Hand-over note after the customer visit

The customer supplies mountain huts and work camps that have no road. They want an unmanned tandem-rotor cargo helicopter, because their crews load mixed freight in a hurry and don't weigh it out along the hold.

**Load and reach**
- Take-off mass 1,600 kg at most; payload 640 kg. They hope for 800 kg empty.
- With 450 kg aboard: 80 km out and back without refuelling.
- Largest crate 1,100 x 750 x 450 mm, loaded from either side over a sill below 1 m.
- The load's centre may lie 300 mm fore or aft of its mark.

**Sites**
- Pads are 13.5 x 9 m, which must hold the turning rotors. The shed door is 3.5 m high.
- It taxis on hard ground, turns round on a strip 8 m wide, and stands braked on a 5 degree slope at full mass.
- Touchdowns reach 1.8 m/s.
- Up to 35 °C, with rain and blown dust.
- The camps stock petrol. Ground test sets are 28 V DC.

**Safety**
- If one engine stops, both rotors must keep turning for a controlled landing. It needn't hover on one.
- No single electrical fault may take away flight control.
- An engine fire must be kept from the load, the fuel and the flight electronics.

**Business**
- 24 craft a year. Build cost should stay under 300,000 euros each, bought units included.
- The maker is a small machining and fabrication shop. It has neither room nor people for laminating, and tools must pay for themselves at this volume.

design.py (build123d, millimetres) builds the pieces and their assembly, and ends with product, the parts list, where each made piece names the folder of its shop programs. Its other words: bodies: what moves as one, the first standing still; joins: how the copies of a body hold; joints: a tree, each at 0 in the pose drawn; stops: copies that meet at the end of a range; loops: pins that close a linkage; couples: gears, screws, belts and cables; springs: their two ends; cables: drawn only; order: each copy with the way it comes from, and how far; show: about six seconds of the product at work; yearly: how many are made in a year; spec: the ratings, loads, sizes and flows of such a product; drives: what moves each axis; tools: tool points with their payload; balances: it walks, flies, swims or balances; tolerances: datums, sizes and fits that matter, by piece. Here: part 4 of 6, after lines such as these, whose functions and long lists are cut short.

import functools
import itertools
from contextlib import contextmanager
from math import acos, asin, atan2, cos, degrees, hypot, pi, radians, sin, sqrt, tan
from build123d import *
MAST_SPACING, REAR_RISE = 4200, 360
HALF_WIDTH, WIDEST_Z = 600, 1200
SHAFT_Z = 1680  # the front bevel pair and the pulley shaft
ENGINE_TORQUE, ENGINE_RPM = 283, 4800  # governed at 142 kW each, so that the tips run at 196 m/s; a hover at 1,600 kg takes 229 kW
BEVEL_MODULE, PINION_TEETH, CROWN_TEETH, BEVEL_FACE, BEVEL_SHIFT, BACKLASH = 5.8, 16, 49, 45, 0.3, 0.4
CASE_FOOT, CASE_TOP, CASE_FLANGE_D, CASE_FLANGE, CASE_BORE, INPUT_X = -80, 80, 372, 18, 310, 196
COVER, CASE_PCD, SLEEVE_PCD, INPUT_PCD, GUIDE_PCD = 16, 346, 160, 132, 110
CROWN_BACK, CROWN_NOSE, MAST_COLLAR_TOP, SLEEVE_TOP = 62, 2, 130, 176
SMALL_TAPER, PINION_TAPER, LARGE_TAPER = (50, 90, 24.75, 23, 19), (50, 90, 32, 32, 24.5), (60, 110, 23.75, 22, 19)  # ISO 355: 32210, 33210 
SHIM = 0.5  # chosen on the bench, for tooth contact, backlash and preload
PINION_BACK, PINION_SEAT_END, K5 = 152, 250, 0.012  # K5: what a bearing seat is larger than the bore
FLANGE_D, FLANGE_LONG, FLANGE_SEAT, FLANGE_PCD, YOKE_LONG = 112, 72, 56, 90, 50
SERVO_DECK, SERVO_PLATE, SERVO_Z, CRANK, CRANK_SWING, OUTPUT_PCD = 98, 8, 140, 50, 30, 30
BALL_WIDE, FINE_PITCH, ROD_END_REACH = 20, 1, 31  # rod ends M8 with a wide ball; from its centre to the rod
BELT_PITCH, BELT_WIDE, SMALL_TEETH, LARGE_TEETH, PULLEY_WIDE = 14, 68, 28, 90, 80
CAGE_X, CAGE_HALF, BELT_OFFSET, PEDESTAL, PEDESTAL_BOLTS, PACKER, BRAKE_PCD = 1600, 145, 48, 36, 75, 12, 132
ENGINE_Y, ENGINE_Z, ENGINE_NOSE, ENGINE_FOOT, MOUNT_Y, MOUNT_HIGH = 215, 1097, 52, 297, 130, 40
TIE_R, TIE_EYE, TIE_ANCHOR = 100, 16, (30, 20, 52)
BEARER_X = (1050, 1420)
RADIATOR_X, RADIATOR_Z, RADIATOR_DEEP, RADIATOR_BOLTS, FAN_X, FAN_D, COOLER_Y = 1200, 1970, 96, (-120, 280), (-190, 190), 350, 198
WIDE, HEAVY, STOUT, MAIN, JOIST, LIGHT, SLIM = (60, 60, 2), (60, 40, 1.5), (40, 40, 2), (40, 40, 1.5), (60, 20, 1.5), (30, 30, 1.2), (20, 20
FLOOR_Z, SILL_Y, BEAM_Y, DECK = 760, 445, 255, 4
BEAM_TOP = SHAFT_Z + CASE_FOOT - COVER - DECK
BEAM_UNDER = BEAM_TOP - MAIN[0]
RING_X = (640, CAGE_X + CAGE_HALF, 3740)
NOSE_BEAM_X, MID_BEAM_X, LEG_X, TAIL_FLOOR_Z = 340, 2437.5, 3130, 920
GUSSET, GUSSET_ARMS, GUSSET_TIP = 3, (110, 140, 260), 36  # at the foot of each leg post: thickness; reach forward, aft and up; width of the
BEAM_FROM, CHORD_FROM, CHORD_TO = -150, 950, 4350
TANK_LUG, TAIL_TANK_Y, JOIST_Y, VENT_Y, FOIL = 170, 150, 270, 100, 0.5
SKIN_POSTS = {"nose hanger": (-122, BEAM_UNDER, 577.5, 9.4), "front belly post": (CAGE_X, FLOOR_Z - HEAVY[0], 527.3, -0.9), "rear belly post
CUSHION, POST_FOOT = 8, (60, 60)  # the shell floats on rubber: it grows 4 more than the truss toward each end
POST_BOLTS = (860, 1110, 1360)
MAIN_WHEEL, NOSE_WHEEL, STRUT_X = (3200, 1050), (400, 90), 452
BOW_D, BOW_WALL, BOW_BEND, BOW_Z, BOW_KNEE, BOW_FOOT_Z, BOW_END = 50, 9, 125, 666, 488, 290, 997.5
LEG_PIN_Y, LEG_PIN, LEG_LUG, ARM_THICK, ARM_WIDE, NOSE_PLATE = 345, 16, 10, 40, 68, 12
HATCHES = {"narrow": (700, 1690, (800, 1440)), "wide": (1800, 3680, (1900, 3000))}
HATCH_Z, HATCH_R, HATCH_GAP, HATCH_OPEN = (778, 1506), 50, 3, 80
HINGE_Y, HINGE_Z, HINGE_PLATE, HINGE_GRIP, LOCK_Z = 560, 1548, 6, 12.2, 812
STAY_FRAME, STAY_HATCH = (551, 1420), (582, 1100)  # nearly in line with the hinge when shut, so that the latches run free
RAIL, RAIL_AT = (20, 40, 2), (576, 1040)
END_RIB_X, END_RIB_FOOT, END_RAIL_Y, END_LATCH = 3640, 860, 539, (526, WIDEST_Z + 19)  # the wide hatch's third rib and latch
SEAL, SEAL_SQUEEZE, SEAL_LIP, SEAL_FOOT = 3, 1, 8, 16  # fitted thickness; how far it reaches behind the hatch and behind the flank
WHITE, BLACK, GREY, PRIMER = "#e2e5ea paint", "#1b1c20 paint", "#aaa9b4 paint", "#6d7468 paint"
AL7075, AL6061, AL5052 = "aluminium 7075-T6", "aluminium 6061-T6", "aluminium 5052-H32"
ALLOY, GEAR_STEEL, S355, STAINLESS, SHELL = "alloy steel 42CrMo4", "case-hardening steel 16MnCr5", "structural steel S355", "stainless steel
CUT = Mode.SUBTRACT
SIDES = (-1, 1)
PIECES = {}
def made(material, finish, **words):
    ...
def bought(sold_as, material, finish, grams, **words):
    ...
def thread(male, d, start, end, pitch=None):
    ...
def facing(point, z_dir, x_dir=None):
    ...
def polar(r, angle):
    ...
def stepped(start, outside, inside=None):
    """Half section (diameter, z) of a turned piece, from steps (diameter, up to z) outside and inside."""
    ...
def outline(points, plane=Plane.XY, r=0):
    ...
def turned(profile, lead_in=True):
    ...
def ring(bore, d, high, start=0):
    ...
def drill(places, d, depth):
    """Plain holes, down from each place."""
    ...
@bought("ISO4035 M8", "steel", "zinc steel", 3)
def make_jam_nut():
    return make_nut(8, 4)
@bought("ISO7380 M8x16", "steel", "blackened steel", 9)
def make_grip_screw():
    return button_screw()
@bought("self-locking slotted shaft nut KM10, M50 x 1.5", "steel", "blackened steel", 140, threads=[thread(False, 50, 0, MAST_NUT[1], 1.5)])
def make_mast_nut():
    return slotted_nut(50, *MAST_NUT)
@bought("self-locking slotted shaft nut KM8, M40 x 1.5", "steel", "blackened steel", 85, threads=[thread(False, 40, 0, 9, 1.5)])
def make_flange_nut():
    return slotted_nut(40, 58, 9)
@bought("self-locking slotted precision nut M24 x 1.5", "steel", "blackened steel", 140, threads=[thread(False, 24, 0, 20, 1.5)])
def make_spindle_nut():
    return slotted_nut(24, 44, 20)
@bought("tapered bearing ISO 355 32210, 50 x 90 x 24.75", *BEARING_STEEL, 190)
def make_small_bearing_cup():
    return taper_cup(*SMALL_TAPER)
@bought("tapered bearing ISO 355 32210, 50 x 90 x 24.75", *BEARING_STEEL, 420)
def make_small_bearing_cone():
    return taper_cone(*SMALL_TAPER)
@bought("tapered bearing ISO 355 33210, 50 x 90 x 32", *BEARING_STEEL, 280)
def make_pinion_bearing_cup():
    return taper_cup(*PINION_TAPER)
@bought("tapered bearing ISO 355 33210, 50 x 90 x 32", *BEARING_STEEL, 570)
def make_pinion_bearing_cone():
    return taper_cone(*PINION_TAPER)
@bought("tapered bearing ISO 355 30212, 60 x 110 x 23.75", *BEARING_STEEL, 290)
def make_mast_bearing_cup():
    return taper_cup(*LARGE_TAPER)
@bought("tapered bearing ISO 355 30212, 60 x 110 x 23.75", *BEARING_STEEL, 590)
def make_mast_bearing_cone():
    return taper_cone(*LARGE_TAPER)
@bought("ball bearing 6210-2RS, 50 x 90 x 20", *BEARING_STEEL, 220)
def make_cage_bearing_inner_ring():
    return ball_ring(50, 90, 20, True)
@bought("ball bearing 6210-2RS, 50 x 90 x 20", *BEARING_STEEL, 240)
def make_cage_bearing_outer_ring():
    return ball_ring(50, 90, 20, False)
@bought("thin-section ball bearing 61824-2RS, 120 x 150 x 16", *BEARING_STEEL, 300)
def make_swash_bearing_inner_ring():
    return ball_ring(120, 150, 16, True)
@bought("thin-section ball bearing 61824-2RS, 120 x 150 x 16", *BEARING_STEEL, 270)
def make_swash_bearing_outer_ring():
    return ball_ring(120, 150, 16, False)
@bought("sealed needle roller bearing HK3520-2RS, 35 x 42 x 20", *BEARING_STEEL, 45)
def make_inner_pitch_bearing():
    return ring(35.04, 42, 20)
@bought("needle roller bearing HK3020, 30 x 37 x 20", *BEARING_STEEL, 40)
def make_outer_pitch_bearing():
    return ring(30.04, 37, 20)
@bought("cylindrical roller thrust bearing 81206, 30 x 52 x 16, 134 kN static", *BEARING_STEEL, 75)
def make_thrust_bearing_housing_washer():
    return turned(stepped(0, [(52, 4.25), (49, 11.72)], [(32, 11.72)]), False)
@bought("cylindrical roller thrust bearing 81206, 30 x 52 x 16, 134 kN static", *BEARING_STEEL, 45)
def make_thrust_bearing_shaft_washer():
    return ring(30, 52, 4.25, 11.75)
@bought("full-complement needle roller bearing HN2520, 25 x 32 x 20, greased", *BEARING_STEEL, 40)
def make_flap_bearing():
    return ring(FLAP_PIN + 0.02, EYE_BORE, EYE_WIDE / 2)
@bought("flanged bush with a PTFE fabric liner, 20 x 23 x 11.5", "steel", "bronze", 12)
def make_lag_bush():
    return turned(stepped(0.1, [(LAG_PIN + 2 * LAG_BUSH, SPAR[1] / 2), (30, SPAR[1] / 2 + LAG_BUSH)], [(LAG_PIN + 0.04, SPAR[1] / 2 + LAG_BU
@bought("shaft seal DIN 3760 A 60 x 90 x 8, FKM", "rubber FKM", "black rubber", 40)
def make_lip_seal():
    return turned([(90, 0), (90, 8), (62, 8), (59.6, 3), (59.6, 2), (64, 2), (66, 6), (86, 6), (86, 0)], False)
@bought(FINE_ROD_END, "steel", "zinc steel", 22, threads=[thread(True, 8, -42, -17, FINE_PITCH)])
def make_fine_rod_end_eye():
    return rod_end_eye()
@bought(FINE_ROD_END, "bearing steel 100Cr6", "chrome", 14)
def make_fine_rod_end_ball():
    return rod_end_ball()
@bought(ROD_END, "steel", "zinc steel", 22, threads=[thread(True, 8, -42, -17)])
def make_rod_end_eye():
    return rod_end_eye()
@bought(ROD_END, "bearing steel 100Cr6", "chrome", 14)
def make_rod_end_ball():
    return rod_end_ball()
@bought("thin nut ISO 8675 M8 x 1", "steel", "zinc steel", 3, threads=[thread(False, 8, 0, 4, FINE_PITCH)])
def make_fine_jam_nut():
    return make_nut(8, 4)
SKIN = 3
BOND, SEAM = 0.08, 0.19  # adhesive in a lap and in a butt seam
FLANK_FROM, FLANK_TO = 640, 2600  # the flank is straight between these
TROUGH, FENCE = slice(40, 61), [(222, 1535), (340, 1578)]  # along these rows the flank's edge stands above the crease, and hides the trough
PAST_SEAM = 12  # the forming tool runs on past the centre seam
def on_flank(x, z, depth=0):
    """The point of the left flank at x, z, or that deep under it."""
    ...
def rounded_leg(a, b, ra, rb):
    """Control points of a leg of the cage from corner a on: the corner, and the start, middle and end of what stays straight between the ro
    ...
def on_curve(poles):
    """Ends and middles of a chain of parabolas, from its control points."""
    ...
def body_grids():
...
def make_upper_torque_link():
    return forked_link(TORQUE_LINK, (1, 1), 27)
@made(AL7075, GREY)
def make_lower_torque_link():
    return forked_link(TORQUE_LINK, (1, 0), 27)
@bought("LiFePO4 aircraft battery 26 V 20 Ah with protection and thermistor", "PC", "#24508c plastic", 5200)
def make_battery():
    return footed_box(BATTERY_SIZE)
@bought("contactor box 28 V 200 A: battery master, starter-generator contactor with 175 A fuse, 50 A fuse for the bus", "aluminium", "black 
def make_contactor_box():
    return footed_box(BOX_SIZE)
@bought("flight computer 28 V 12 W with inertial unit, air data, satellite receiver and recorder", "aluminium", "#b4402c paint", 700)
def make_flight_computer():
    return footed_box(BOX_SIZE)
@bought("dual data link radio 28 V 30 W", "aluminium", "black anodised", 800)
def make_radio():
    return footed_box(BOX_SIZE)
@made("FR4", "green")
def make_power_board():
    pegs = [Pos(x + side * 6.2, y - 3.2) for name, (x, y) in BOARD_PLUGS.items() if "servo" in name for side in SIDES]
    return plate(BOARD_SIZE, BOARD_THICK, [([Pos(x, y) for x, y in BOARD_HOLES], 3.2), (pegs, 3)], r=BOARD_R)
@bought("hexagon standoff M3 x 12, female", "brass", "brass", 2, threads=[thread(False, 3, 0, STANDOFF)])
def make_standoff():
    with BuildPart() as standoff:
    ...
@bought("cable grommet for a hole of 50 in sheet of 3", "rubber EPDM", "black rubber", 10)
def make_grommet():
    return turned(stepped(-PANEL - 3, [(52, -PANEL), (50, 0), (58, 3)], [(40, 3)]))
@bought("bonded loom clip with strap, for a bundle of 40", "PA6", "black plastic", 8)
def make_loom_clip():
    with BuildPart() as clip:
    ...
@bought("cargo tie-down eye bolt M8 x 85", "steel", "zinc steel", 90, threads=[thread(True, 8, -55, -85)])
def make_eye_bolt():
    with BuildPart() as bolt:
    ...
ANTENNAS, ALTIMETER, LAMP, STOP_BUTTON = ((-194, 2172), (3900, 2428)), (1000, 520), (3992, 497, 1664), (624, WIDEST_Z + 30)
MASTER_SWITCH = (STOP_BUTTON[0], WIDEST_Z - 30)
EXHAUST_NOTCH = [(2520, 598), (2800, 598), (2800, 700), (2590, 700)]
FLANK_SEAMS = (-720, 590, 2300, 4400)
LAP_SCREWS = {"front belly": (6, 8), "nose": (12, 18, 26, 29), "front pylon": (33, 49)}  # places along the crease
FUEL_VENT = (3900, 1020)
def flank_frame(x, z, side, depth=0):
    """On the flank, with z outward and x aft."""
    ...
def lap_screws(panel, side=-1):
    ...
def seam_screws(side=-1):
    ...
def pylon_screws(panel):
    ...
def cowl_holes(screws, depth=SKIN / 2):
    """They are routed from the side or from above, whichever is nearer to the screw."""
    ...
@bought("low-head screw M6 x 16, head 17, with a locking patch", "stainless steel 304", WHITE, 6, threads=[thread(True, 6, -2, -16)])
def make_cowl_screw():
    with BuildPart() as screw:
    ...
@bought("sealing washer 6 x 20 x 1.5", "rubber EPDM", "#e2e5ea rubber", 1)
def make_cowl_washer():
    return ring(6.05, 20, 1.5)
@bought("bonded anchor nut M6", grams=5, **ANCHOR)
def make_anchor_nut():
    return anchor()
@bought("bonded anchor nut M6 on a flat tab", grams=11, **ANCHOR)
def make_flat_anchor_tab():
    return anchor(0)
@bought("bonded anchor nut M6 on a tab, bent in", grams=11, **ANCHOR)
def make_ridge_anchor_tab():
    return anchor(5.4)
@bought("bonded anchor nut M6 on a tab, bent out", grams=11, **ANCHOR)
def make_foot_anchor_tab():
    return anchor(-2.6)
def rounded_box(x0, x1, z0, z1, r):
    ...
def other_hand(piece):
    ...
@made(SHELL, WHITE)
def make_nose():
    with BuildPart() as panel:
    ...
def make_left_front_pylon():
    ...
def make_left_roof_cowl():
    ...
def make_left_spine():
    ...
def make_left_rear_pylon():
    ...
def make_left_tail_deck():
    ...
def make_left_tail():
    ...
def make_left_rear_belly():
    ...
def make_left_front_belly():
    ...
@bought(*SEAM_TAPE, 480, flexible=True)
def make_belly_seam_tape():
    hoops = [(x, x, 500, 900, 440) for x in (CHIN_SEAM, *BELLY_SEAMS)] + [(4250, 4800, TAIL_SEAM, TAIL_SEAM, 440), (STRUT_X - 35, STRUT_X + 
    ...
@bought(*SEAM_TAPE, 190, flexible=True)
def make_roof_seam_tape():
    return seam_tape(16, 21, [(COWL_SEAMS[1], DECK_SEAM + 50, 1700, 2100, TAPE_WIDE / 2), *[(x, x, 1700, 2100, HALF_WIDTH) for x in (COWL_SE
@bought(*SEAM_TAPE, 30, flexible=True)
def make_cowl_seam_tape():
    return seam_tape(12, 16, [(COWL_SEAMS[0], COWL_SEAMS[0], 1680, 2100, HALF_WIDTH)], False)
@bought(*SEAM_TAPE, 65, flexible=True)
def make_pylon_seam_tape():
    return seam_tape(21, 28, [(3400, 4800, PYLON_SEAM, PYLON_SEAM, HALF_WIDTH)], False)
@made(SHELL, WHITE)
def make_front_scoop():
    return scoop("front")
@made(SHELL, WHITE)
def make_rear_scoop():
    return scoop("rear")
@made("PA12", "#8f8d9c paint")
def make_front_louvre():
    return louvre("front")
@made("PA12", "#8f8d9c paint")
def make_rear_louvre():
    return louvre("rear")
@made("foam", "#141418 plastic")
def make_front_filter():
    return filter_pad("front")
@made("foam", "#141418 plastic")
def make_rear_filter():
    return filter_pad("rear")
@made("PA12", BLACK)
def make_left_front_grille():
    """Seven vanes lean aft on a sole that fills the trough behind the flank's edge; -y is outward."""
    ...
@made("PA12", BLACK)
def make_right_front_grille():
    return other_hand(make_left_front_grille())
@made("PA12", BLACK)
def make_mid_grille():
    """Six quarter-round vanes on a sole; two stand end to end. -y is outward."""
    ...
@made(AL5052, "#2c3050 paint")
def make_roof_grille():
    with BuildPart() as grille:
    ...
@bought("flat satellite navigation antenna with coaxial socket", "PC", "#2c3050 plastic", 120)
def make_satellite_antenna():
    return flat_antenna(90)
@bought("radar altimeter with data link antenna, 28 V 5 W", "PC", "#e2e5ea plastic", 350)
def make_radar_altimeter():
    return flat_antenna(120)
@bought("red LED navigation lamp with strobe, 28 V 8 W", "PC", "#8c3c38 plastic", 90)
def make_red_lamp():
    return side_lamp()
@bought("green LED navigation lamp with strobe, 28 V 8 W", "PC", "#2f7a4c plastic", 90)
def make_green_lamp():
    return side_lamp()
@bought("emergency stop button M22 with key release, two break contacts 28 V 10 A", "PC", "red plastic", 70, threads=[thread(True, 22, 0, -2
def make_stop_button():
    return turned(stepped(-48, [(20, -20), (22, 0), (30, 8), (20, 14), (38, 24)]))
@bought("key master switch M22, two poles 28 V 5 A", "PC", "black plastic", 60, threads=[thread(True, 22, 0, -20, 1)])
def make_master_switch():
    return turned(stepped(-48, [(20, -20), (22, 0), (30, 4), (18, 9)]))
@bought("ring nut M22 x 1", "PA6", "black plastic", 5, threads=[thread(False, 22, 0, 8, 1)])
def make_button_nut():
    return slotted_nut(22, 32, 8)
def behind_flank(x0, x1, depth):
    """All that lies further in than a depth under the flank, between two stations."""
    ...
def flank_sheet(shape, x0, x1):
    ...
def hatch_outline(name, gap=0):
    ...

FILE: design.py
def flank_outline():
    rows = body_grids()[0]
    crease = [Vector(row[-3].X, row[-3].Z) for row in rows + rows[:1]]
    corners, radii = [crease[TROUGH][0], *map(Vector, FENCE), crease[TROUGH][-1]], (0, 200, 200, 0)
    crease[TROUGH] = on_curve([p for k in range(3) for p in rounded_leg(*corners[k : k + 2], *radii[k : k + 2])][1:])
    crease.reverse()
    with BuildSketch() as flank:
        with BuildLine():
            for a, b, c in zip(crease[::2], crease[1::2], crease[2::2]):
                ThreePointArc(a, b, c) if (b - a).get_angle(c - b) > 0.3 else Line(a, c)
        make_face()
        for opening in (*(hatch_outline(name, HATCH_GAP) for name in HATCHES), outline(EXHAUST_NOTCH, r=16), rounded_box(LEG_X - 30, LEG_X + 30, BOW_Z - 90, BOW_Z + 29, 28)):
            add(opening, mode=CUT)
    return flank.sketch


@made(SHELL, WHITE)
def make_left_front_flank():
    with BuildPart() as panel:
        flank_sheet(flank_outline(), *FLANK_SEAMS[:2])
        cowl_holes([at for name in LAP_SCREWS for at in lap_screws(name)] + seam_screws())
    return panel.part


@made(SHELL, WHITE)
def make_right_mid_flank():
    with BuildPart() as panel:
        add(other_hand(make_left_mid_flank()))
        drill([facing((x, HALF_WIDTH + 5, z), (0, 1, 0)) for x, z in (STOP_BUTTON, MASTER_SWITCH)], 22.4, 15)
    return panel.part


@made(SHELL, WHITE)
def make_left_mid_flank():
    with BuildPart() as panel:
        flank_sheet(flank_outline(), *FLANK_SEAMS[1:3])
    return panel.part


@made(SHELL, WHITE)
def make_left_rear_flank():
    with BuildPart() as panel:
        flank_sheet(flank_outline(), *FLANK_SEAMS[2:])
    return panel.part


@made(SHELL, WHITE)
def make_left_narrow_hatch():
    with BuildPart() as hatch:
        flank_sheet(hatch_outline("narrow"), *RING_X[:2])
    return hatch.part


@made(SHELL, WHITE)
def make_left_wide_hatch():
    with BuildPart() as hatch:
        flank_sheet(hatch_outline("wide"), *RING_X[1:])
    return hatch.part


# Formers and hatch gear are drawn as (half width, z)
FORMER, BRACKET_PLATE, LATCH, LATCH_THROW, SHELF_Z, LATCH_AT = 4, 4, (536, LOCK_Z), 12, 796, 39
HINGE, NECK_R = (HINGE_Y, HINGE_Z), 60  # the goose neck swings round the seal
STAY_SHUT = (Vector(STAY_HATCH) - STAY_FRAME).length
STAY_STROKE = ((Vector(STAY_HATCH) - HINGE).rotate(Axis.Z, HATCH_OPEN) + HINGE - STAY_FRAME).length - STAY_SHUT


def section_behind(x, z0, z1, depth=SKIN + BOND, inner=INNER_Y):
    """The room behind the flank at one station."""
    with BuildSketch() as room:
        with BuildLine():
            skin = Spline(*[(-on_flank(x, z, depth).Y, z) for z in (z0 + (z1 - z0) * k / 24 for k in range(25))])
            Polyline(skin @ 1, (inner, z1), (inner, z0), skin @ 0)
        make_face()
    return room.sketch


def former(x, bolts, windows):
    with BuildPart() as web:
        with BuildSketch():
            add(section_behind(x, bolts[0] - 50, bolts[-1] + 120, SKIN + CUSHION))
            with Locations(*[(SILL_Y + windows / 2 + 28, z) for z in range(bolts[0] + 60, bolts[-1] + 70, 125)]):
                Circle(windows / 2, mode=CUT)
        extrude(amount=FORMER / 2, both=True)
        drill([Pos(SILL_Y, z, FORMER / 2) for z in bolts], 7, FORMER)
    return web.part


@made(AL6061, "aluminium")
def make_flank_former():
    return former(RING_X[1], POST_BOLTS, 86)


@made(AL6061, "aluminium")
def make_tail_former():
    return former(RING_X[2] + 10, POST_BOLTS[1:], 44)


def cushion(x, bolts):
    """It grips the former's edge, and its back is bonded to the flank."""
    with BuildPart() as strip:
        for depth, half, mode in ((SKIN, 13, Mode.ADD), (SKIN + CUSHION + 10, 13, CUT), (SKIN + CUSHION, FORMER / 2, CUT)):
            extrude(section_behind(x, bolts[0] - 50, bolts[-1] + 120, depth), half, both=True, mode=mode)
    return strip.part


@bought("rubber edge profile 26 x 18 for sheet of 4, 670 long", "rubber CR", "black rubber", 370)
def make_flank_cushion():
    return cushion(RING_X[1], POST_BOLTS)


@bought("rubber edge profile 26 x 18 for sheet of 4, 420 long", "rubber CR", "black rubber", 230)
def make_tail_cushion():
    return cushion(RING_X[2] + 10, POST_BOLTS[1:])


def station(x, side):
    """A plane across the body, with x outward and y up."""
    return facing((x, 0, 0), (side, 0, 0), (0, side, 0))


def keeper_place(x, side):
    """On the flank, just ahead of the rib at x."""
    here, straight = (flank_frame(at, HATCH_Z[0] - 9, side, SKIN + SEAM * (at > FLANK_TO)) for at in (x - LATCH_AT, RING_X[1]))
    return here * straight.inverse() * station(RING_X[1], side)


def hatch_rib(x):
    """A stiffener that runs on as the hinge's goose neck."""
    eye = tuple((keeper_place(x, 1) * Pos(*LATCH, LATCH_AT)).position)[1:]
    with BuildPart() as rib:
        with BuildSketch():
            add(section_behind(x, LOCK_Z - 12, HATCH_Z[1] - 12))
            add(section_behind(x, LOCK_Z - 20, HATCH_Z[1], 30), mode=CUT)
            with Locations(HINGE):
                Circle(NECK_R, mode=CUT)
                with BuildSketch(mode=Mode.PRIVATE) as neck:
                    Circle(NECK_R + 21)
                    Circle(NECK_R, mode=CUT)
                    Polygon((-90, 0), (-90, -90), (8, -90), (8, 0), align=None, mode=Mode.INTERSECT)
                    with Locations((-35, 0)):
                        SlotCenterToCenter(70, 20)
                add(neck.sketch)
            with Locations(Pos(*eye) * Pos(6, 0)):
                SlotCenterToCenter(12, 22)
        extrude(amount=HINGE_PLATE)
        drill([Pos(*at, HINGE_PLATE) for at in (HINGE, STAY_HATCH)], 8.2, HINGE_PLATE)
        drill([Pos(*eye, HINGE_PLATE)], 9, HINGE_PLATE)
    return rib.part


@made(AL6061, "aluminium")
def make_hatch_rib():
    return hatch_rib(RING_X[1])


@made(AL6061, "aluminium")
def make_rear_hatch_rib():
    return hatch_rib(HATCHES["wide"][2][1] + 2)


@made(AL6061, "aluminium")
def make_end_hatch_rib():
    with BuildPart() as rib:
        with BuildSketch():
            add(section_behind(END_RIB_X + HINGE_PLATE / 2, END_RIB_FOOT, HATCH_Z[1] - 12, SKIN + BOND / 2))
            add(section_behind(END_RIB_X, END_RIB_FOOT - 8, HATCH_Z[1], 30), mode=CUT)
            with Locations(Pos(END_LATCH) * Pos(3, 0)):
                SlotCenterToCenter(6, 22)
        extrude(amount=HINGE_PLATE)
        drill([Pos(*END_LATCH, HINGE_PLATE)], 9, HINGE_PLATE)
    return rib.part


RAILS = {name: dict(section=RAIL, length=hinges[1] - hinges[0] - HINGE_PLATE) for name, (_, _, hinges) in HATCHES.items()}

END_RAIL = ((HATCHES["wide"][2][1] + HINGE_PLATE / 2, RAIL_AT[0]), (END_RIB_X - HINGE_PLATE / 2, END_RAIL_Y))
RAILS["end"] = brace(RAIL, END_RAIL[1][0] - END_RAIL[0][0], RAIL_AT[0] - END_RAIL_Y)


@made(AL6061, "aluminium")
def make_end_hatch_rail():
    return box_tube(**RAILS["end"])


@made(AL6061, "aluminium")
def make_narrow_hatch_rail():
    return box_tube(**RAILS["narrow"])


@made(AL6061, "aluminium")
def make_wide_hatch_rail():
    return box_tube(**RAILS["wide"])


BRACKET_ROOT = BEAM_Y + MAIN[1] / 2
BRACKET_TIP = [(HINGE_Y + 11, HINGE_Z - 10), (HINGE_Y + 11, HINGE_Z + 11), (BRACKET_ROOT, BEAM_TOP)]


@made(S355, PRIMER)
def make_hinge_bracket():
    with BuildPart() as bracket:
        extrude(outline([(BRACKET_ROOT, BEAM_UNDER), *BRACKET_TIP], r=4), BRACKET_PLATE)
        drill([Pos(*HINGE, BRACKET_PLATE)], 8.2, BRACKET_PLATE)
    return bracket.part


@made(S355, PRIMER)
def make_stay_bracket():
    with BuildPart() as bracket:
        y, z = STAY_FRAME
        extrude(outline([(BRACKET_ROOT, BEAM_UNDER), (y - 30, HINGE_Z - 26), (y - 11, z - 11), (y + 11, z - 11), *BRACKET_TIP[1:]], r=8), BRACKET_PLATE)
        drill([Pos(*at, BRACKET_PLATE) for at in (HINGE, STAY_FRAME)], 8.2, BRACKET_PLATE)
    return bracket.part


@bought("shoulder screw ISO 7379 8 x 12, M6", "steel", "blackened steel", 11, threads=[thread(True, 6, -HINGE_GRIP, -23)])
def make_hinge_pin():
    return turned(stepped(-23, [(6, -HINGE_GRIP), (7.98, 0), (13, 5.5)]))


@bought("ISO7089 M8", "steel", "zinc steel", 2)
def make_hinge_washer():
    return ring(8.4, 16, 1.6)


GAS_SPRING = "gas spring 8/18, stroke 140, 600 N, with offset eyes"


@bought(GAS_SPRING, "steel", BLACK, 150)
def make_gas_spring_cylinder():
    with BuildPart() as cylinder:
        with Locations(SPAN):
            add(turned(stepped(6, [(9, 16), (18, STAY_SHUT - 34)], [(0, 36), (14.06, 48 + STAY_STROKE), (8.06, STAY_SHUT - 34)])))
        add(ring(8.1, 16, 25.6, -18))
    return cylinder.part


@bought(GAS_SPRING, "steel", "chrome", 90)
def make_gas_spring_rod():
    with BuildPart() as rod:
        with Locations(SPAN):
            add(turned(stepped(40, [(14, 48), (8, STAY_SHUT - 6)]), False))
        with Locations((STAY_SHUT, 0)):
            add(ring(8.1, 16, 24, -12))
    return rod.part


LATCH_SCREWS = [facing((LATCH[0], SHELF_Z - 6, side * 18), (0, -1, 0)) for side in SIDES]
SOLENOID = "solenoid bolt 28 V 12 W, sprung shut, stroke 12, with position switch"


@made("PA12", "grey plastic")
def make_hatch_keeper():
    """The shut hatch lies against it, and it carries the latch."""
    with BuildPart() as keeper:
        extrude(section_behind(RING_X[1], HATCH_Z[0] - 42, SHELF_Z, inner=LATCH[0] - 16), 34, both=True)
        extrude(section_behind(RING_X[1], HATCH_Z[0] - 52, SHELF_Z - 6, SKIN + SEAL + 6), 25, both=True, mode=CUT)
        groove = (RING_X[1], HATCH_Z[0] - SEAL_FOOT - 2, HATCH_Z[0] + SEAL_LIP + 2)
        extrude(section_behind(*groove, 0) - section_behind(*groove, SKIN + SEAL), 40, both=True, mode=CUT)
        corners = (RING_X[1], HATCH_Z[0], SHELF_Z + 2)  # where the seal turns upward
        for side in SIDES:
            extrude(Pos(0, 0, side * 29) * (section_behind(*corners, 0) - section_behind(*corners, SKIN + SEAL + 0.2)), 11, both=True, mode=CUT)
        drill(LATCH_SCREWS, 4.5, 6)
    return keeper.part


END_LATCH_X = END_RIB_X + LATCH_AT


@made("PA12", "grey plastic")
def make_end_hatch_keeper():
    """It bridges the seal at the wide hatch's rear edge; turned over, it serves the other side."""
    edge = HATCHES["wide"][1]
    skin = lambda xs, depth: [(x, on_flank(x, WIDEST_Z + 30, SKIN + BOND / 4 + depth).Y) for x in xs]
    ends, groove = (END_LATCH_X - 30, edge + 60), (edge - SEAL_LIP - 2, edge + SEAL_FOOT + 2)
    with BuildPart() as keeper:
        extrude(outline(skin((ends[0], groove[0]), 0) + skin(groove, SEAL) + skin((groove[1], ends[1]), 0) + skin(ends[::-1], SEAL + 5)), 30, both=True)
        extrude(outline(skin(ends, SEAL + 4) + [(x, 16 - END_LATCH[0]) for x in (END_LATCH_X + 30, ends[0])]), 3, both=True)
        drill([Pos(END_LATCH_X + side * 18, -END_LATCH[0], 3) for side in SIDES], 4.5, 6)
    return keeper.part


def hatch_seal(name):
    """Stuck behind the flank round the opening; the shut hatch squeezes its lip. At the wide hatch's lower rear corner the belly's flange backs the gap instead."""
    (x0, x1), (z0, z1) = ((a + HATCH_R, b - HATCH_R) for a, b in (HATCHES[name][:2], HATCH_Z))
    corner = lambda x, z, start: [(x, z, start + turn) for turn in (0, 45, 90)]
    first, last = ([(x1, END_RIB_FOOT, 0)], (x1 - 170, z0, 270)) if name == "wide" else (corner(x1, z0, -90), (x1 - SEAM, z0, 270))
    nodes = [Vector(node) for node in (*first, *corner(x1, z1, 0), *corner(x0, z1, 90), *corner(x0, z0, 180), last)]  # x, z and the angle of the way outward
    path = [a + (b - a) * k / count for a, b in itertools.pairwise(nodes) for count in [16 if a.Z == b.Z else 2] for k in range(count)] + nodes[-1:]
    across = (SEAL_FOOT, (SEAL_FOOT + HATCH_GAP) / 2, HATCH_GAP, (HATCH_GAP - SEAL_LIP) / 2, -SEAL_LIP)
    grid = lambda *depths: [[on_flank(p.X + u, p.Y + v, SKIN + depth) for out, depth in zip(across, depths) for u, v in [polar(HATCH_R + out, p.Z)]] for p in path]
    return between(grid(0, 0, 0, -SEAL_SQUEEZE, -SEAL_SQUEEZE), grid(*[SEAL] * 5))


SEAL_STRIP = ("self-adhesive EPDM foam strip 24 x 4", "foam", "black rubber")


@bought(*SEAL_STRIP, 50)
def make_narrow_hatch_seal():
    return hatch_seal("narrow")


@bought(*SEAL_STRIP, 75)
def make_left_wide_hatch_seal():
    return hatch_seal("wide")


@bought(*SEAL_STRIP, 75)
def make_right_wide_hatch_seal():
    return other_hand(make_left_wide_hatch_seal())


@bought(SOLENOID, "steel", "zinc steel", 160, threads=[thread(False, 4, (LATCH[0], SHELF_Z, side * 18), (LATCH[0], SHELF_Z + 8, side * 18)) for side in SIDES])
def make_latch_case():
    with BuildPart() as case:
        with Locations(LATCH):
            Box(28, 2 * (LOCK_Z - SHELF_Z), 60)
            add(turned(stepped(-30, [(8.06, -10), (14.06, 10 + LATCH_THROW)]), False), mode=CUT)
        drill(LATCH_SCREWS, 4, 14)
    return case.part


@bought(SOLENOID, "stainless steel 304", "steel", 40)
def make_latch_bolt():
    return turned(stepped(-LATCH_AT - 2, [(8, -10), (14, 10)]))


# ---------------------------------------------------------------- wheel and leg fairings
# Side outline (x from the axle, z, radius), half width, z of the open underside
PODS = {
    "main": ([(-195, 60, 45), (-252, 250, 170), (-175, 385, 130), (40, 424, 700), (378, 366, 36), (380, 255, 70), (215, 140, 420), (40, 60, 45)], 112, 135),
    "nose": ([(-205, 40, 45), (-285, 215, 130), (-200, 355, 170), (40, 414, 800), (364, 380, 42), (338, 160, 150), (220, 80, 150), (120, 40, 45)], 180, 108),
}
POD_Y, POD_CROWN, POD_AXIS_Z, POD_PLAN_R, POD_BLEND = 1044, 380, 245, 1500, 22


@functools.cache
def pod(name, inset):
    """The solid left half of a wheel fairing."""
    corners, half, _ = PODS[name]
    with BuildPart() as solid:
        with BuildSketch(Plane.XZ.offset(-PAST_SEAM)) as side:
            Polygon(*[(x, z) for x, z, _ in corners[::-1]], align=None)
            for x, z, r in corners:
                fillet(side.vertices().sort_by_distance((x, z))[0], r)
            if inset:
                offset(amount=-inset / cos(radians(9)))
        extrude(amount=half + PAST_SEAM + 1, taper=9)
        with BuildSketch(Plane.XY.offset(POD_AXIS_Z)):
            with Locations((0, POD_PLAN_R - half)):
                Circle(POD_PLAN_R - inset)
            with Locations((0, POD_CROWN - half)):
                Rectangle(900, 2 * POD_CROWN, align=(Align.CENTER, Align.MAX), mode=Mode.INTERSECT)
        crown = Axis((0, POD_CROWN - half, POD_AXIS_Z), (1, 0, 0))
        add(revolve(axis=crown, mode=Mode.PRIVATE).rotate(crown, 180), mode=Mode.INTERSECT)
        fillet(solid.faces().sort_by(Axis.Y)[0].edges(), POD_BLEND - inset)
    return solid.part


def pod_half(name):
    add(pod(name, 0))
    add(pod(name, SKIN), mode=CUT)
    add(zone(-500, 500, PODS[name][2], 500), mode=Mode.INTERSECT)


@made(SHELL, WHITE)
def make_left_nose_pod():
    with BuildPart() as half:
        pod_half("nose")
        drill([Pos(STRUT_X - NOSE_WHEEL[0], 0, 420)], 40 + 2 * BOND, 50)
    return half.part


@made(SHELL, WHITE)
def make_left_outer_pod():
    with BuildPart() as half:
        pod_half("main")
    return half.part


@made(SHELL, WHITE)
def make_right_inner_pod():
    with BuildPart() as half:
        pod_half("main")
        drill([facing((LEG_X - MAIN_WHEEL[0], -130, BOW_FOOT_Z), (0, -1, 0))], BOW_D + 4, 60)
    return half.part


@made("PA12", "#d8d8e0 plastic")
def make_main_pod_bracket():
    """It carries the fairing on the bow, and has a hole for either leg."""
    with BuildPart() as bracket:
        seat = facing((0, BOW_END - ARM_THICK - POD_Y - 1, BOW_FOOT_Z), (0, -1, 0), (1, 0, 0))
        with BuildSketch(Plane(seat)):
            RectangleRounded(220, 80, 30)
            with GridLocations(MAIN_WHEEL[0] - LEG_X, 0, 3, 1):
                Circle(BOW_D / 2 + BOND, mode=CUT)
        extrude(amount=40)
        add(pod("main", SKIN + BOND), mode=Mode.INTERSECT)
    return bracket.part


@made("PA12", "#d8d8e0 plastic")
def make_nose_pod_bracket():
    """It carries the fairing on the strut."""
    with BuildPart() as bracket:
        with Locations((STRUT_X - NOSE_WHEEL[0], 0)):
            add(turned([(40 + 2 * BOND, 340), (52, 340), (56, 372), (120, 384), (120, 420), (40 + 2 * BOND, 420)], False))
        add(pod("nose", SKIN + BOND), mode=Mode.INTERSECT)
        split(bisect_by=Plane.XZ)
        mirror(about=Plane.XZ)
    return bracket.part


LEG_FRAME = facing((LEG_X, -BOW_KNEE, BOW_Z), (0, -1, -1), (1, 0, 0))
LEG_SECTIONS = [(-110, 340, 398, 130, 8), (-25, 265, 315, 96, 7), (40, 200, 245, 64, 5), (120, 164, 205, 47, 3.2), (270, 134, 175, 39, 3), (440, 102, 140, 34, 3)]  # down the leg, fore, aft, half thickness, wall
LEG_GAP = 12  # to the body, for the springing of the leg
LEG_SEAM, LEG_RIBS, ANKLE = 235, (216, 254, 440), (88, 125, 33, 3)


@functools.cache
def leg_fairing(way):
    """The front (-1) or rear (1) half of the left leg's fairing, with z down the leg."""
    into_leg = LEG_FRAME.inverse()
    bend = into_leg * Pos(LEG_X, -BOW_ANKLE - BOW_BEND * tan(radians(22.5)), BOW_FOOT_Z + BOW_BEND)
    sections = [(Pos(0, 0, s), *size) for s, *size in LEG_SECTIONS] + [(bend * Rot(a, 0, 0) * Pos(0, -run, -BOW_BEND) * Rot(90, 0, 0), *ANKLE) for a, run in ((34, 0), (12, 0), (0, 38))]
    outside, inside = (Solid.make_loft([Wire.make_ellipse(chords[way > 0] - 1.4 * wall * hollow, thick - wall * hollow, Plane(at)) for at, *chords, thick, wall in sections]) for hollow in (False, True))
    belly = Plane((LEG_X, -400, 643.5), z_dir=(-0.165, 0.245, 1))
    with BuildPart() as half:
        add(outside)
        add(inside - [Solid.make_box(600, 300, 8, Plane((-300, -150, s - 4))) for s in LEG_RIBS], mode=CUT)
        drill([Pos(0, 0, LEG_RIBS[-1] + 10)], BOW_D + 2 * BOND, LEG_RIBS[-1] - LEG_RIBS[0] + 20)
        split(bisect_by=Plane((way * BOND / 2, 0, 0), z_dir=(way, 0, 0)))
        add(into_leg * behind_flank(LEG_X - 370, LEG_X + 430, -LEG_GAP).split(belly.offset(2.5 - LEG_GAP)), mode=CUT)
        add(into_leg * Pos(MAIN_WHEEL[0], 0.6 - POD_Y) * other_hand(pod("main", 0)), mode=CUT)
    return half.part


def leg_segment(way, down):
    with BuildPart() as segment:
        add(leg_fairing(way))
        split(bisect_by=Plane((0, 0, LEG_SEAM + down * BOND / 2), z_dir=(0, 0, down)))
        if way > 0 > down:  # its flared rim would end in a feather edge
            tail = segment.vertices().sort_by(Axis.X)[-1].X
            chamfer(segment.edges().filter_by(lambda edge: all(v.Z < 0 for v in edge.vertices()) and any(v.X > tail - 5 for v in edge.vertices())), 4)
    return segment.part


@made("PA12", WHITE)
def make_left_front_leg_root():
    return leg_segment(-1, -1)


@made("PA12", WHITE)
def make_left_rear_leg_root():
    return leg_segment(1, -1)


@made("PA12", WHITE)
def make_left_front_leg_cuff():
    return leg_segment(-1, 1)


@made("PA12", WHITE)
def make_left_rear_leg_cuff():
    return leg_segment(1, 1)


# ---------------------------------------------------------------- the other side
@made(SHELL, WHITE)
def make_right_front_pylon():
    with BuildPart() as panel:
        add(other_hand(make_left_front_pylon()))
        cowl_holes(pylon_screws("front pylon"))
    return panel.part


@made(SHELL, WHITE)
def make_right_roof_cowl():
    return other_hand(make_left_roof_cowl())


@made(SHELL, WHITE)
def make_right_spine():
    return other_hand(make_left_spine())


@made(SHELL, WHITE)
def make_right_rear_pylon():
    with BuildPart() as panel:
        add(other_hand(make_left_rear_pylon()))
        cowl_holes(pylon_screws("rear pylon"))
    return panel.part


@made(SHELL, WHITE)
def make_right_tail_deck():
    return other_hand(make_left_tail_deck())


@made(SHELL, WHITE)
def make_right_tail():
    return other_hand(make_left_tail())


@made(SHELL, WHITE)
def make_right_rear_belly():
    return other_hand(make_left_rear_belly())


@made(SHELL, WHITE)
def make_right_front_belly():
    return other_hand(make_left_front_belly())


@made(SHELL, WHITE)
def make_right_front_flank():
    return other_hand(make_left_front_flank())


@made(SHELL, WHITE)
def make_right_rear_flank():
    with BuildPart() as panel:
        add(other_hand(make_left_rear_flank()))
        cowl_holes([flank_frame(*FUEL_VENT, 1)])
    return panel.part


@made(SHELL, WHITE)
def make_right_narrow_hatch():
    return other_hand(make_left_narrow_hatch())


@made(SHELL, WHITE)
def make_right_wide_hatch():
    return other_hand(make_left_wide_hatch())


@made(SHELL, WHITE)
def make_right_nose_pod():
    return other_hand(make_left_nose_pod())


@made(SHELL, WHITE)
def make_right_outer_pod():
    return other_hand(make_left_outer_pod())


@made(SHELL, WHITE)
def make_left_inner_pod():
    return other_hand(make_right_inner_pod())


@made("PA12", WHITE)
def make_right_front_leg_root():
    return other_hand(make_left_front_leg_root())


@made("PA12", WHITE)
def make_right_rear_leg_root():
    return other_hand(make_left_rear_leg_root())


@made("PA12", WHITE)
def make_right_front_leg_cuff():
    return other_hand(make_left_front_leg_cuff())


@made("PA12", WHITE)
def make_right_rear_leg_cuff():
    return other_hand(make_left_rear_leg_cuff())


# ---------------------------------------------------------------- how it goes together
PLACES, BODIES, STEPS = {}, {"airframe": []}, [[]]
JOINS, JOINTS, LOOPS, COUPLES, STOPS, SPRINGS, DRIVES = [], [], [], [], [], [], []
FRAME, OVER = "airframe", Rot(180, 0, 0)
X, Y, Z = Vector(1, 0, 0), Vector(0, 1, 0), Vector(0, 0, 1)
ON_BALL, FORK_SIDE = Pos(0, 0, BALL_WIDE), facing((0, 15, 0), Y)


def xyz(v):
    return [round(c, 5) for c in Vector(v)]


def way_of(at, way=Z):
    return (at * Pos(way)).position - at.position


def copy_of(name, body, at):
    PLACES.setdefault(name, []).append(at)
    BODIES.setdefault(body, []).append(f"{name}-{len(PLACES[name])}")
    return BODIES[body][-1]


def step(copies, at, moves, **words):
    """moves lead from its place outward, in the axes of at."""
    moves = [way_of(at, move) for move in moves]
    way = {"path": [xyz(move) for move in moves]} if len(moves) > 1 else {"from": xyz(moves[0].normalized()), "travel": round(moves[0].length)} if moves else {}
    STEPS[-1].append({"put": copies, **way, **words})
    return copies


def put(name, body, at, *moves, **joins):
    copy = step([copy_of(name, body, at)], at, moves)[0]
    JOINS.extend([copy, other, how] for how, others in joins.items() for other in ([others] if isinstance(others, str) else others))
    return copy


def put_unit(parts, at, *moves):
    """The parts (name, body, place if it differs) of one bought unit."""
    return step([copy_of(name, body, *(place or [at])) for name, body, *place in parts], at, moves)


@contextmanager
def group(name, at, *moves):
    STEPS.append([])
    yield
    steps = STEPS.pop()
    STEPS[-1].append({"group": name, "steps": steps})
    step(["@" + name], at, moves)

def fasteners(name, sold_as, body, places, *moves):
    PIECES[name] = {"bought": sold_as}
    for _, alike in itertools.groupby(places, lambda at: xyz(way_of(at))):
        alike = list(alike)
        copies = step([copy_of(name, body, at) for at in alike], alike[0], moves)
    return copies


def screws(body, d, length, places):
    return fasteners(f"Screw M{d}x{length} with thread lock", f"ISO4762 M{d}x{length}", body, places, Z * (length + 2))


def nuts(body, d, places, *moves):
    return fasteners(f"Lock nut M{d}", f"ISO7040 M{d}", body, places, *(moves or [Z * 18]))


def bolts(body, d, length, places, grip, *nut_moves):
    """The lock nuts hold them: they go in dry, since thread lock would crack the plastics that some of them touch."""
    fasteners(f"Screw M{d}x{length}", f"ISO4762 M{d}x{length}", body, places, Z * (length + 2))
    nuts(body, d, [at * Pos(0, 0, -grip) * OVER for at in places], *nut_moves)


def pivot(body, at, name="Link pin", grip=30.2):
    put(name, body, at, Z * (grip + 13))
    nuts(body, 6, [at * Pos(0, 0, -grip) * OVER])


def joint(name, kind, on, at, axis=Z, **words):
    """The body that it moves has the joint's name."""
    JOINTS.append({"name": name, "type": kind, "on": on, "moves": name, "at": xyz(at.position), "axis": xyz(way_of(at, axis)), **words})
    return name


def loop(one, other, at, axis=Z, **words):
    LOOPS.append({"between": [one, other], "at": xyz(at.position), "axis": xyz(way_of(at, axis)), **words})


def elbow(at, top, foot, length):
    """Places of two links from top to foot (x, z), with the knee toward +x."""
    top, foot = (Vector(x, 0, z) for x, z in (top, foot))
    knee = (top + foot) / 2 + (foot - top).cross(Y).normalized() * sqrt(length**2 - (foot - top).length ** 2 / 4)
    return [at * facing(a, (b - a).cross(Y), b - a) for a, b in ((top, knee), (knee, foot))]


def rod_end(body, at, stud_body, stud, fine=False):
    """at: the eye, with z away from its rod; stud: the face on which its ball is screwed."""
    eye, ball, nut = (("fine " * fine + name).capitalize() for name in ("rod end eye", "rod end ball", "jam nut"))
    with group(f"{eye.lower()} {len(PLACES.get(eye, [])) + 1}", at, Z * 14):
        put_unit([(eye, body), (ball, stud_body, stud * Pos(0, 0, BALL_WIDE / 2) * Rot(90, 0, 0))], at)
        put(nut, body, at * Pos(0, 0, -ROD_END_REACH), Z * -17)


def control_rod(name, piece, ends, way):
    """ends: (body, stud) below and above."""
    low, high = (stud * Pos(0, 0, BALL_WIDE / 2) for _, stud in ends)
    rod = facing(low.position, high.position - low.position)
    joint(name, "ball", ends[0][0], rod)
    loop(name, ends[1][0], high, type="ball")
    with group(name, Pos(), way):
        put(piece, name, rod * Pos(0, 0, ROD_END_REACH))
        for (body, stud), ball, side in zip(ends, (low, high), SIDES):
            rod_end(name, facing(ball.position, way_of(rod) * side, way_of(stud).cross(way_of(rod))), body, stud, piece == "Pitch link" and side > 0)


def weld_truss():
    def tube(name, a, b, across, move, *to):
        a, b = Vector(a), Vector(b)
        at = facing((a + b) / 2, across, b - a)
        return put(name, FRAME, at, *([way_of(at.inverse(), move)] if to else []), weld=to)

    def diagonal(name, a, b, gap, move, *to):
        return tube(name, a, b, gap.cross(Vector(b) - a), move, *to)

    def across(name, x, z, move, *to):
        return tube(name, (x, -1, z), (x, 1, z), X, move, *to)

    def strut(name, side, move, *to):
        return diagonal(name.capitalize(), *[(x, side * y, z) for x, y, z in STRUTS[name]], Z, move, *to)

    def gusset(side, out, *to):
        at = facing((LEG_X, side * (SILL_Y + out * (HEAVY[1] + GUSSET) / 2) + GUSSET / 2, FLOOR_Z), -Y, X)
        return put("Leg gusset", FRAME, at, Z * -side * out * 20, weld=to)

    low, beam_z, chord_z = FLOOR_Z - HEAVY[0] / 2, BEAM_UNDER + MAIN[0] / 2, CHORD_UNDER + MAIN[0] / 2
    sills = {-1: tube("Sill", (SILL_FROM, -SILL_Y, low), (SILL_TO, -SILL_Y, low), -Y, None)}
    floor = {x: across("Floor beam", x, low, Z * 70, sills[-1]) for x in (NOSE_BEAM_X, *RING_X[:2], CAGE_X, MID_BEAM_X)}
    sills[1] = tube("Sill", (SILL_FROM, SILL_Y, low), (SILL_TO, SILL_Y, low), -Y, Y * 50, *floor.values())
    gussets = {side: gusset(side, -1, sills[side]) for side in SIDES}
    floor[LEG_X] = across("Leg beam", LEG_X, low, Z * -70, *gussets.values())
    for x in BEARER_X:
        put("Engine bearer", FRAME, facing((x - BEARER[0] / 2, 0, FLOOR_Z), -Z, Y), Z * -50, weld=sills.values())
    put("Nose gear plate", FRAME, Pos((RING_X[0] + NOSE_BEAM_X) / 2, 0, FLOOR_Z), Z * 20, weld=[floor[NOSE_BEAM_X], floor[RING_X[0]]])
    ramps = [diagonal("Upsweep", *[(x, side * SILL_Y, z) for x, z in UPSWEEP], X, X * 30, sills[side], gussets[side]) for side in SIDES]
    tail = across("Tail floor beam", RING_X[2], TAIL_FLOOR_Z - HEAVY[0] / 2, X * 30, *ramps)
    rings, lined = {}, [*sills.values(), floor[RING_X[1]], floor[MID_BEAM_X], *ramps, tail]
    for (name, (a, b)), ends in zip(JOISTS.items(), itertools.pairwise((RING_X[1], MID_BEAM_X, LEG_X))):
        lined += [tube(name.capitalize(), (a, side * JOIST_Y, low), (b, side * JOIST_Y, low), -Y, Z * 70, *(floor[x] for x in ends)) for side in SIDES]
    for x in (*RING_X, LEG_X):
        name, foot = ("Tail post", TAIL_FLOOR_Z) if x == RING_X[2] else ("Leg post" if x == LEG_X else "Door post", FLOOR_Z)
        posts = [tube(name, (x, side * SILL_Y, foot), (x, side * SILL_Y, BEAM_UNDER), X, Z * 30, sills[side] if foot == FLOOR_Z else tail, *[gussets[side]] * (x == LEG_X)) for side in SIDES]
        rings[x] = across("Middle ring beam" if x == RING_X[1] else "Ring beam", x, BEAM_UNDER - HEAVY[0] / 2, Z * 70, *posts)
        lined += posts * (x in RING_X)
    for side, ramp, post in zip(SIDES, ramps, posts):
        gusset(side, 1, sills[side], ramp, post)
    beams = {side: tube("Top beam", (BEAM_FROM, side * BEAM_Y, beam_z), (BEAM_TO, side * BEAM_Y, beam_z), -Y, Z * 30, *rings.values()) for side in SIDES}
    lined += [across("Cage beam", CAGE_X - CAGE_HALF, BEAM_UNDER - MAIN[0] / 2, Z * -50, *beams.values()), rings[RING_X[1]], rings[RING_X[2]]]
    for k in range(4):
        x, side = RING_X[1] + k * PLAN_PITCH, (-1) ** k
        diagonal("Plan brace", (x + PLAN_INSET, -side * TIE_Y, beam_z), (x + PLAN_PITCH - PLAN_INSET, side * TIE_Y, beam_z), Y * side, Z * 50, *beams.values())
    chords = []
    for side, beam in beams.items():
        y, out = side * BEAM_Y, Y * side * 260
        for way in SIDES:
            put("Leg lug", FRAME, facing((LEG_X + way * WIDE[1] / 2, side * LEG_PIN_Y, BOW_Z), X * way, Z), Z * 20, weld=floor[LEG_X])
        for tie in belt_ties(side):
            anchor = (tie * Pos(TIE_LONG, 0, -side * (TIE_EYE + TIE_ANCHOR[1]) / 2)).position
            put("Tie anchor", FRAME, facing(anchor, Z, Y * -side), Y * 30, weld=floor[CAGE_X])
        posts = [tube("Spine post", (x, y, BEAM_TOP), (x, y, CHORD_UNDER), Y, Z * 30, beam) for x in RING_X[1:]]
        chords.append(tube("Spine chord", (CHORD_FROM, y, chord_z), (CHORD_TO, y, chord_z), -Y, Z * 30, *posts))
        for name in WEBS:
            for k, (a, b) in enumerate(itertools.pairwise(web_nodes(name))):
                inset = WEB_INSET if b > a else -WEB_INSET
                foot, head = (a + inset, b - inset)[:: (-1) ** k]
                diagonal(name.capitalize(), (foot, y, BEAM_TOP), (head, y, CHORD_UNDER), Z, out, beam, chords[-1])
        strut("nose stay", side, X * -120, floor[NOSE_BEAM_X], rings[RING_X[0]])
        strut("deck strut", side, out, floor[NOSE_BEAM_X], beam)
        strut("nose strut", side, out, sills[side], beam)
        strut("tail strut", side, X * 120, tail, chords[-1])
        for _, _, hinges in HATCHES.values():
            for name, x in zip(("Stay bracket", "Hinge bracket"), hinges):
                put(name, FRAME, rib_face(x, side) * Pos(0, 0, -BRACKET_PLATE - 0.1), X * 250, weld=beam)
    for x, z, rails in ((0, beam_z, beams.values()), (MAST_SPACING, chord_z, chords)):
        lined += [across("Deck beam", x + side * DECK_BOLT, z, Z * 50, *rails) for side in SIDES]
        put("Gearbox deck", FRAME, Pos(x, 0, z + MAIN[0] / 2), Z * 20, weld=[*rails, *lined[-2:]])
    hosts = ("Deck beam-1", floor[CAGE_X], floor[MID_BEAM_X])
    for (name, (x, top, _, slope)), host in zip(SKIN_POSTS.items(), hosts):
        foot = Pos(x, 0, top - TUBES[name]["length"]) * Rot(0, slope, 0) * OVER
        put("Post foot", FRAME, foot, Z * 20, weld=tube(name.capitalize(), foot.position, (x, 0, top), -Y, Z * -30, host))
    lined += [across("Cross tie", x, chord_z, Z * 50, *chords) for x in RING_X[1:]]
    for host in (*lined, *chords, floor[LEG_X]):
        weld_liners(host)
    put("Bay firewall", FRAME, station(RING_X[1] - HEAVY[1] / 2, -1), Y * -240, weld=floor[RING_X[1]])
    for side, post in zip(SIDES, ("Spine post-1", "Spine post-3")):
        put("Shoulder firewall", FRAME, station(RING_X[1] - (LIGHT[0] + FOIL) / 2, side) * Pos(0, 0, -FOIL / 2), X * 350, weld=post)
    for name, host, way in (("Belly firewall", floor[RING_X[0]], -1), ("Cowl firewall", rings[RING_X[0]], 1)):
        put(name, FRAME, station(RING_X[0] + HEAVY[1] / 2, 1), Y * way * 120, weld=host)


def weld_liners(host):
    name, number = host.split("-")
    cut, at = TUBES[name.lower()], PLACES[name][int(number) - 1]
    for holes, axis, long in zip(("along_y", "along_z"), (Y, Z), cut["section"]):
        for x, screw in cut.get(holes, ()):
            put(f"Liner {screw}x{long}", FRAME, at * facing((x, 0, 0), axis) * Pos(0, 0, -long / 2), Z * -(long + 2), weld=host)


def belt_ties(side):
    """The outer and the inner one: at the engine's eye, with x toward the anchor and z aft."""
    return [facing(TIE_SEATS[lean] + (ENGINE_X[side > 0] + TIE_EYE / 2, side * ENGINE_Y, ENGINE_Z), X, BELT_WAYS[lean]) for lean in (side, -side)]


def rib_face(x, side):
    return station(x, side) * Pos(0, 0, -HINGE_PLATE / 2)


def drive_flange(body, at):
    flange = put("Drive flange", body, at, Z * 80)
    put("Flange nut", body, at * Pos(0, 0, FLANGE_SEAT), Z * 20)
    return flange


def fit_gearbox(end, base, shaft, *moves):
    """Flanges, shims and threads that reach the oil are put together with anaerobic sealant."""
    rotor, axis = joint(f"{end} rotor", "hinge", FRAME, base), base * INPUT_AXIS
    with group(f"{end} gearbox", Pos(), *moves):
        put("Gear case", FRAME, base)
        upper, lower = base * Pos(0, 0, MAST_COLLAR_TOP + LARGE_TAPER[2]) * OVER, base * Pos(0, 0, -CROWN_BACK - SMALL_TAPER[2])
        put("Sleeve shim", FRAME, base * Pos(0, 0, CASE_TOP), Z * 10)
        with group(f"{end} sleeve", base, Z * 20):
            sleeve = put("Mast sleeve", FRAME, base)
            put("Mast bearing cup", FRAME, upper, Z * 90, press=sleeve)
            put("Lip seal", FRAME, base * Pos(0, 0, SLEEVE_TOP - 12), Z * 20, press=sleeve)
        put("Servo plate", FRAME, base * Pos(0, 0, SERVO_DECK), Z * 100)
        screws(FRAME, 8, 35, [base * Pos(0, 0, SERVO_DECK) * at for at in SLEEVE_SCREWS])
        put("Guide tube", FRAME, base, Z * 20)
        screws(FRAME, 6, 20, [base * Pos(0, 0, SLEEVE_TOP + 8) * at for at in GUIDE_SCREWS])
        with group(f"{end} mast", base, Z * -1000):
            mast = put("Mast", rotor, base)
            put("Mast plug", rotor, base * Pos(0, 0, HUB_TOP + 25), Z * 14, press=mast)
            crown = put("Crown gear", rotor, base * OVER, Z * 90)
            put("Small bearing cone", rotor, lower, Z * -30, press=mast)
            put("Mast bearing cone", rotor, upper, Z * -760, press=mast)
        with group(f"{end} cover", base, Z * -30):
            cover = put("Case cover", FRAME, base * Pos(0, 0, CASE_FOOT))
            put("Crown shim", FRAME, lower * Pos(0, 0, -SHIM), Z * 30)
            put("Small bearing cup", FRAME, lower, Z * 30, press=cover)
        screws(FRAME, 6, 25, [base * UNDER_CASE * Pos(0, 0, COVER - 7) * at for at in COVER_SCREWS])
        inner, outer = axis * Pos(0, 0, PINION_CONES[0]) * OVER, axis * Pos(0, 0, PINION_CONES[1])
        put("Pinion shim", FRAME, axis * Pos(0, 0, INPUT_X), Z * 10)
        with group(f"{end} input", axis, Z * 120):
            cartridge = put("Pinion cartridge", FRAME, axis)
            for at in (inner, outer):
                put("Pinion bearing cup", FRAME, at, Z * 55, press=cartridge)
            with group(f"{end} pinion and bearing", axis, Z * -180):
                pinion = put("Bevel pinion", shaft, axis)
                put("Pinion bearing cone", shaft, inner, Z * -180, press=pinion)
            put("Pinion spacer", shaft, axis, Z * 145)
            put("Pinion bearing cone", shaft, outer, Z * 110, press=pinion)
            put("Lip seal", FRAME, axis * Pos(0, 0, PINION_SEAT_END + 5), Z * 70, press=cartridge)
            drive_flange(shaft, axis * Pos(0, 0, PINION_SEAT_END))
        screws(FRAME, 8, 25, [axis * Pos(0, 0, INPUT_X + 10) * at for at in INPUT_SCREWS])
        for name, at in zip(("Gearbox sensor", "Sight plug", "Breather", "Suction union", "Feed union"), [*OIL_PORTS, OIL_FEED]):
            put(name, FRAME, base * at, Z * 20)
    under = [base * UNDER_CASE * Pos(0, 0, COVER + DECK + MAIN[0]) * at for at in CASE_BOLTS]
    step([copy_of("Deck washer", FRAME, at) for at in under], under[0], [Z * 10])
    screws(FRAME, 10, 80, [at * Pos(0, 0, 2) for at in under])
    put("Oil cooler", FRAME, base * COOLER, Z * -20, X * -400)
    screws(FRAME, 8, 60, [base * COOLER * Pos(*seat) * Pos(0, 0, DECK + MAIN[0]) for seat in COOLER_SEATS])
    return crown, pinion


def fit_cardan(name, tube, ends, away):
    """ends: (body, place of the cross), from the pulley shaft outward. The welded shaft is straightened and balanced to G 6.3."""
    line = ends[1][1].position - ends[0][1].position
    crosses = [joint(f"{name} inner cross", "hinge", *ends[0], X)]
    shaft = joint(name, "hinge", crosses[0], ends[0][1], Y)
    crosses.append(joint(f"{name} outer cross", "hinge", shaft, ends[1][1], Y))
    for side in SIDES:
        loop(crosses[1], ends[1][0], ends[1][1] * Pos(side * 39, 0), X)
    with group(name, Pos(), away, Z * 500):
        yokes = [facing(at.position, line * -side, Y.cross(line)) for (_, at), side in zip(ends, SIDES)]
        tube = put(tube, shaft, yokes[0] * Pos(0, 0, SLIP_YOKE))
        for (body, at), cross, yoke, kind in zip(ends, crosses, yokes, ("Slip yoke", "Weld yoke")):
            JOINS.append([put_unit([(kind, shaft), ("Joint cross", cross, at), ("Flange yoke", body, at)], yoke, Z * -20)[0], tube, "weld"])


def bolt_yoke(body, at):
    for hole in FLANGE_SCREWS:
        screws(body, 10, 20, [at * Pos(0, 0, 9 - YOKE_LONG) * hole])


BASES = {"front": Pos(0, 0, SHAFT_Z), "rear": Pos(MAST_SPACING, 0, SHAFT_Z + REAR_RISE) * Rot(0, 0, 180)}
COOLER = Pos(0, COOLER_Y, CASE_FOOT - COVER - DECK - MAIN[0])
LINE_RPM = ENGINE_RPM * SMALL_TEETH / LARGE_TEETH  # 1,493; the rotors turn at 488
LINE_TORQUE = ENGINE_TORQUE * LARGE_TEETH / SMALL_TEETH  # from each engine


def fit_drive():
    cage = Pos(CAGE_X, 0, SHAFT_Z) * INPUT_AXIS
    line, halves, pulleys = joint("shaft line", "hinge", FRAME, cage), [cage * OVER, cage], []
    for way in SIDES:
        put("Pedestal packer", FRAME, Pos(CAGE_X + way * CAGE_HALF, 0, BEAM_UNDER), Z * 20, X * -130, Z * 400)
    with group("drive cage", Pos(), X * 4, Z * 125, X * -130, Z * 400):
        shaft = put("Pulley shaft", line, cage)
        for half in halves:
            seat, bearing = half * Pos(0, 0, BELT_OFFSET), half * Pos(0, 0, CAGE_HALF) * Rot(0, 0, 180)
            put("Parallel key", line, seat, X * 20)
            with group(f"pulley {len(pulleys) + 1}", seat, Z * 230):
                pulleys.append(put("Shaft pulley", line, seat))
                put("Freewheel", line, seat, Z * 90, press=pulleys[-1])
                step([copy_of("Retaining washer", line, seat * at) for at in PULLEY_SCREWS], seat, [Z * 10])
                screws(line, 6, 16, [seat * at * Pos(0, 0, 2) for at in PULLEY_SCREWS])
            put("Pulley spacer", line, half, Z * 150)
            inner, outer = put_unit([("Cage bearing inner ring", line), ("Cage bearing outer ring", FRAME)], bearing, Z * 100)
            put("Bearing pedestal", FRAME, bearing, Z * 110, press=outer)
            JOINS.append([inner, shaft, "press"])
        drive_flange(line, halves[0] * Pos(0, 0, CAGE_SEAT))
        _, disc = put_unit([("Rotor brake stator", FRAME), ("Rotor brake disc", line)], bearing * Pos(0, 0, PEDESTAL / 2), Z * 70)
        screws(FRAME, 8, 45, [bearing * Pos(0, 0, PEDESTAL / 2 + 32) * at for at in BRAKE_SCREWS])
        JOINS.append([disc, drive_flange(line, cage * Pos(0, 0, CAGE_SEAT)), "press"])
    for way, beam in zip(SIDES, (MAIN[0], HEAVY[0])):
        screws(FRAME, 12, beam + 30, [Pos(CAGE_X + way * CAGE_HALF, side * PEDESTAL_BOLTS, BEAM_UNDER - beam) * OVER for side in SIDES])
    for side, half, (end, base) in zip(SIDES, halves, BASES.items()):
        pinion = joint(f"{end} pinion", "hinge", FRAME, base * INPUT_AXIS * Pos(0, 0, INPUT_X), Z * -side)
        ends = [(line, half * Pos(0, 0, CAGE_CROSS)), (pinion, base * INPUT_AXIS * Pos(0, 0, CROSS_X))]
        fit_cardan(f"{end} shaft", f"{end.capitalize()} shaft tube", ends, X * (4 if side > 0 else RING_X[0] - CAGE_X))  # the front one goes in through the cowl firewall
        COUPLES.append({"follows": f"{end} rotor", "drive": pinion, "ratio": -side * PINION_TEETH / CROWN_TEETH, "between": fit_gearbox(end, base, pinion, X * side * 4, Z * 400)})
        for flange in ends:
            bolt_yoke(*flange)
    for side, x, pulley, name in zip(SIDES, ENGINE_X, pulleys, ("left engine", "right engine")):
        at = Pos(x, side * ENGINE_Y, ENGINE_Z)
        feet = [Pos(bearer, side * ENGINE_Y + way * MOUNT_Y, FLOOR_Z) for bearer in BEARER_X for way in SIDES]
        for foot in feet:
            put("Engine mount", FRAME, foot, Z * 30)
        nuts(FRAME, 10, [foot * OVER * Pos(0, 0, BEARER[2]) for foot in feet])
        with group(joint(name, "hinge", FRAME, at, X), at, Z * 28, Y * side * 620):
            motor = put_unit([("Engine", FRAME), ("Engine crankshaft", name, at * INPUT_AXIS)], at)
            _, small = put_unit([("Clutch hub", name), ("Engine pulley", name)], at * INPUT_AXIS * Pos(0, 0, ENGINE_NOSE), Z * 90)
            put("End washer", name, at * INPUT_AXIS * Pos(0, 0, CRANK_END), Z * 10)
            screws(name, 12, 35, [at * INPUT_AXIS * Pos(0, 0, CRANK_END + 5)])
        nuts(FRAME, 10, [foot * Pos(0, 0, MOUNT_HIGH + 12) for foot in feet])
        belt = step([copy_of("Drive belt", FRAME, facing((x + ENGINE_NOSE, 0, SHAFT_Z), X, (0, side * ENGINE_Y, ENGINE_Z - SHAFT_Z)))], at, [], in_place="wound")
        for tie in belt_ties(side):
            put("Belt tie", FRAME, tie, Y * side * -60)
            screws(FRAME, 12, 40, [tie * Pos(0, 0, TIE_EYE / 2)])
            screws(FRAME, 12, 35, [tie * facing((TIE_LONG, 0, side * TIE_EYE / 2), Z * side)])
        COUPLES.append({"follows": name, "drive": line, "between": [small, pulley], "belt": belt[0]})
        DRIVES.append({"joint": line, "by": motor, "rated": round(0.87 * LINE_TORQUE), "peak": round(0.97 * LINE_TORQUE), "speed": round(6 * LINE_RPM), "brake": True})
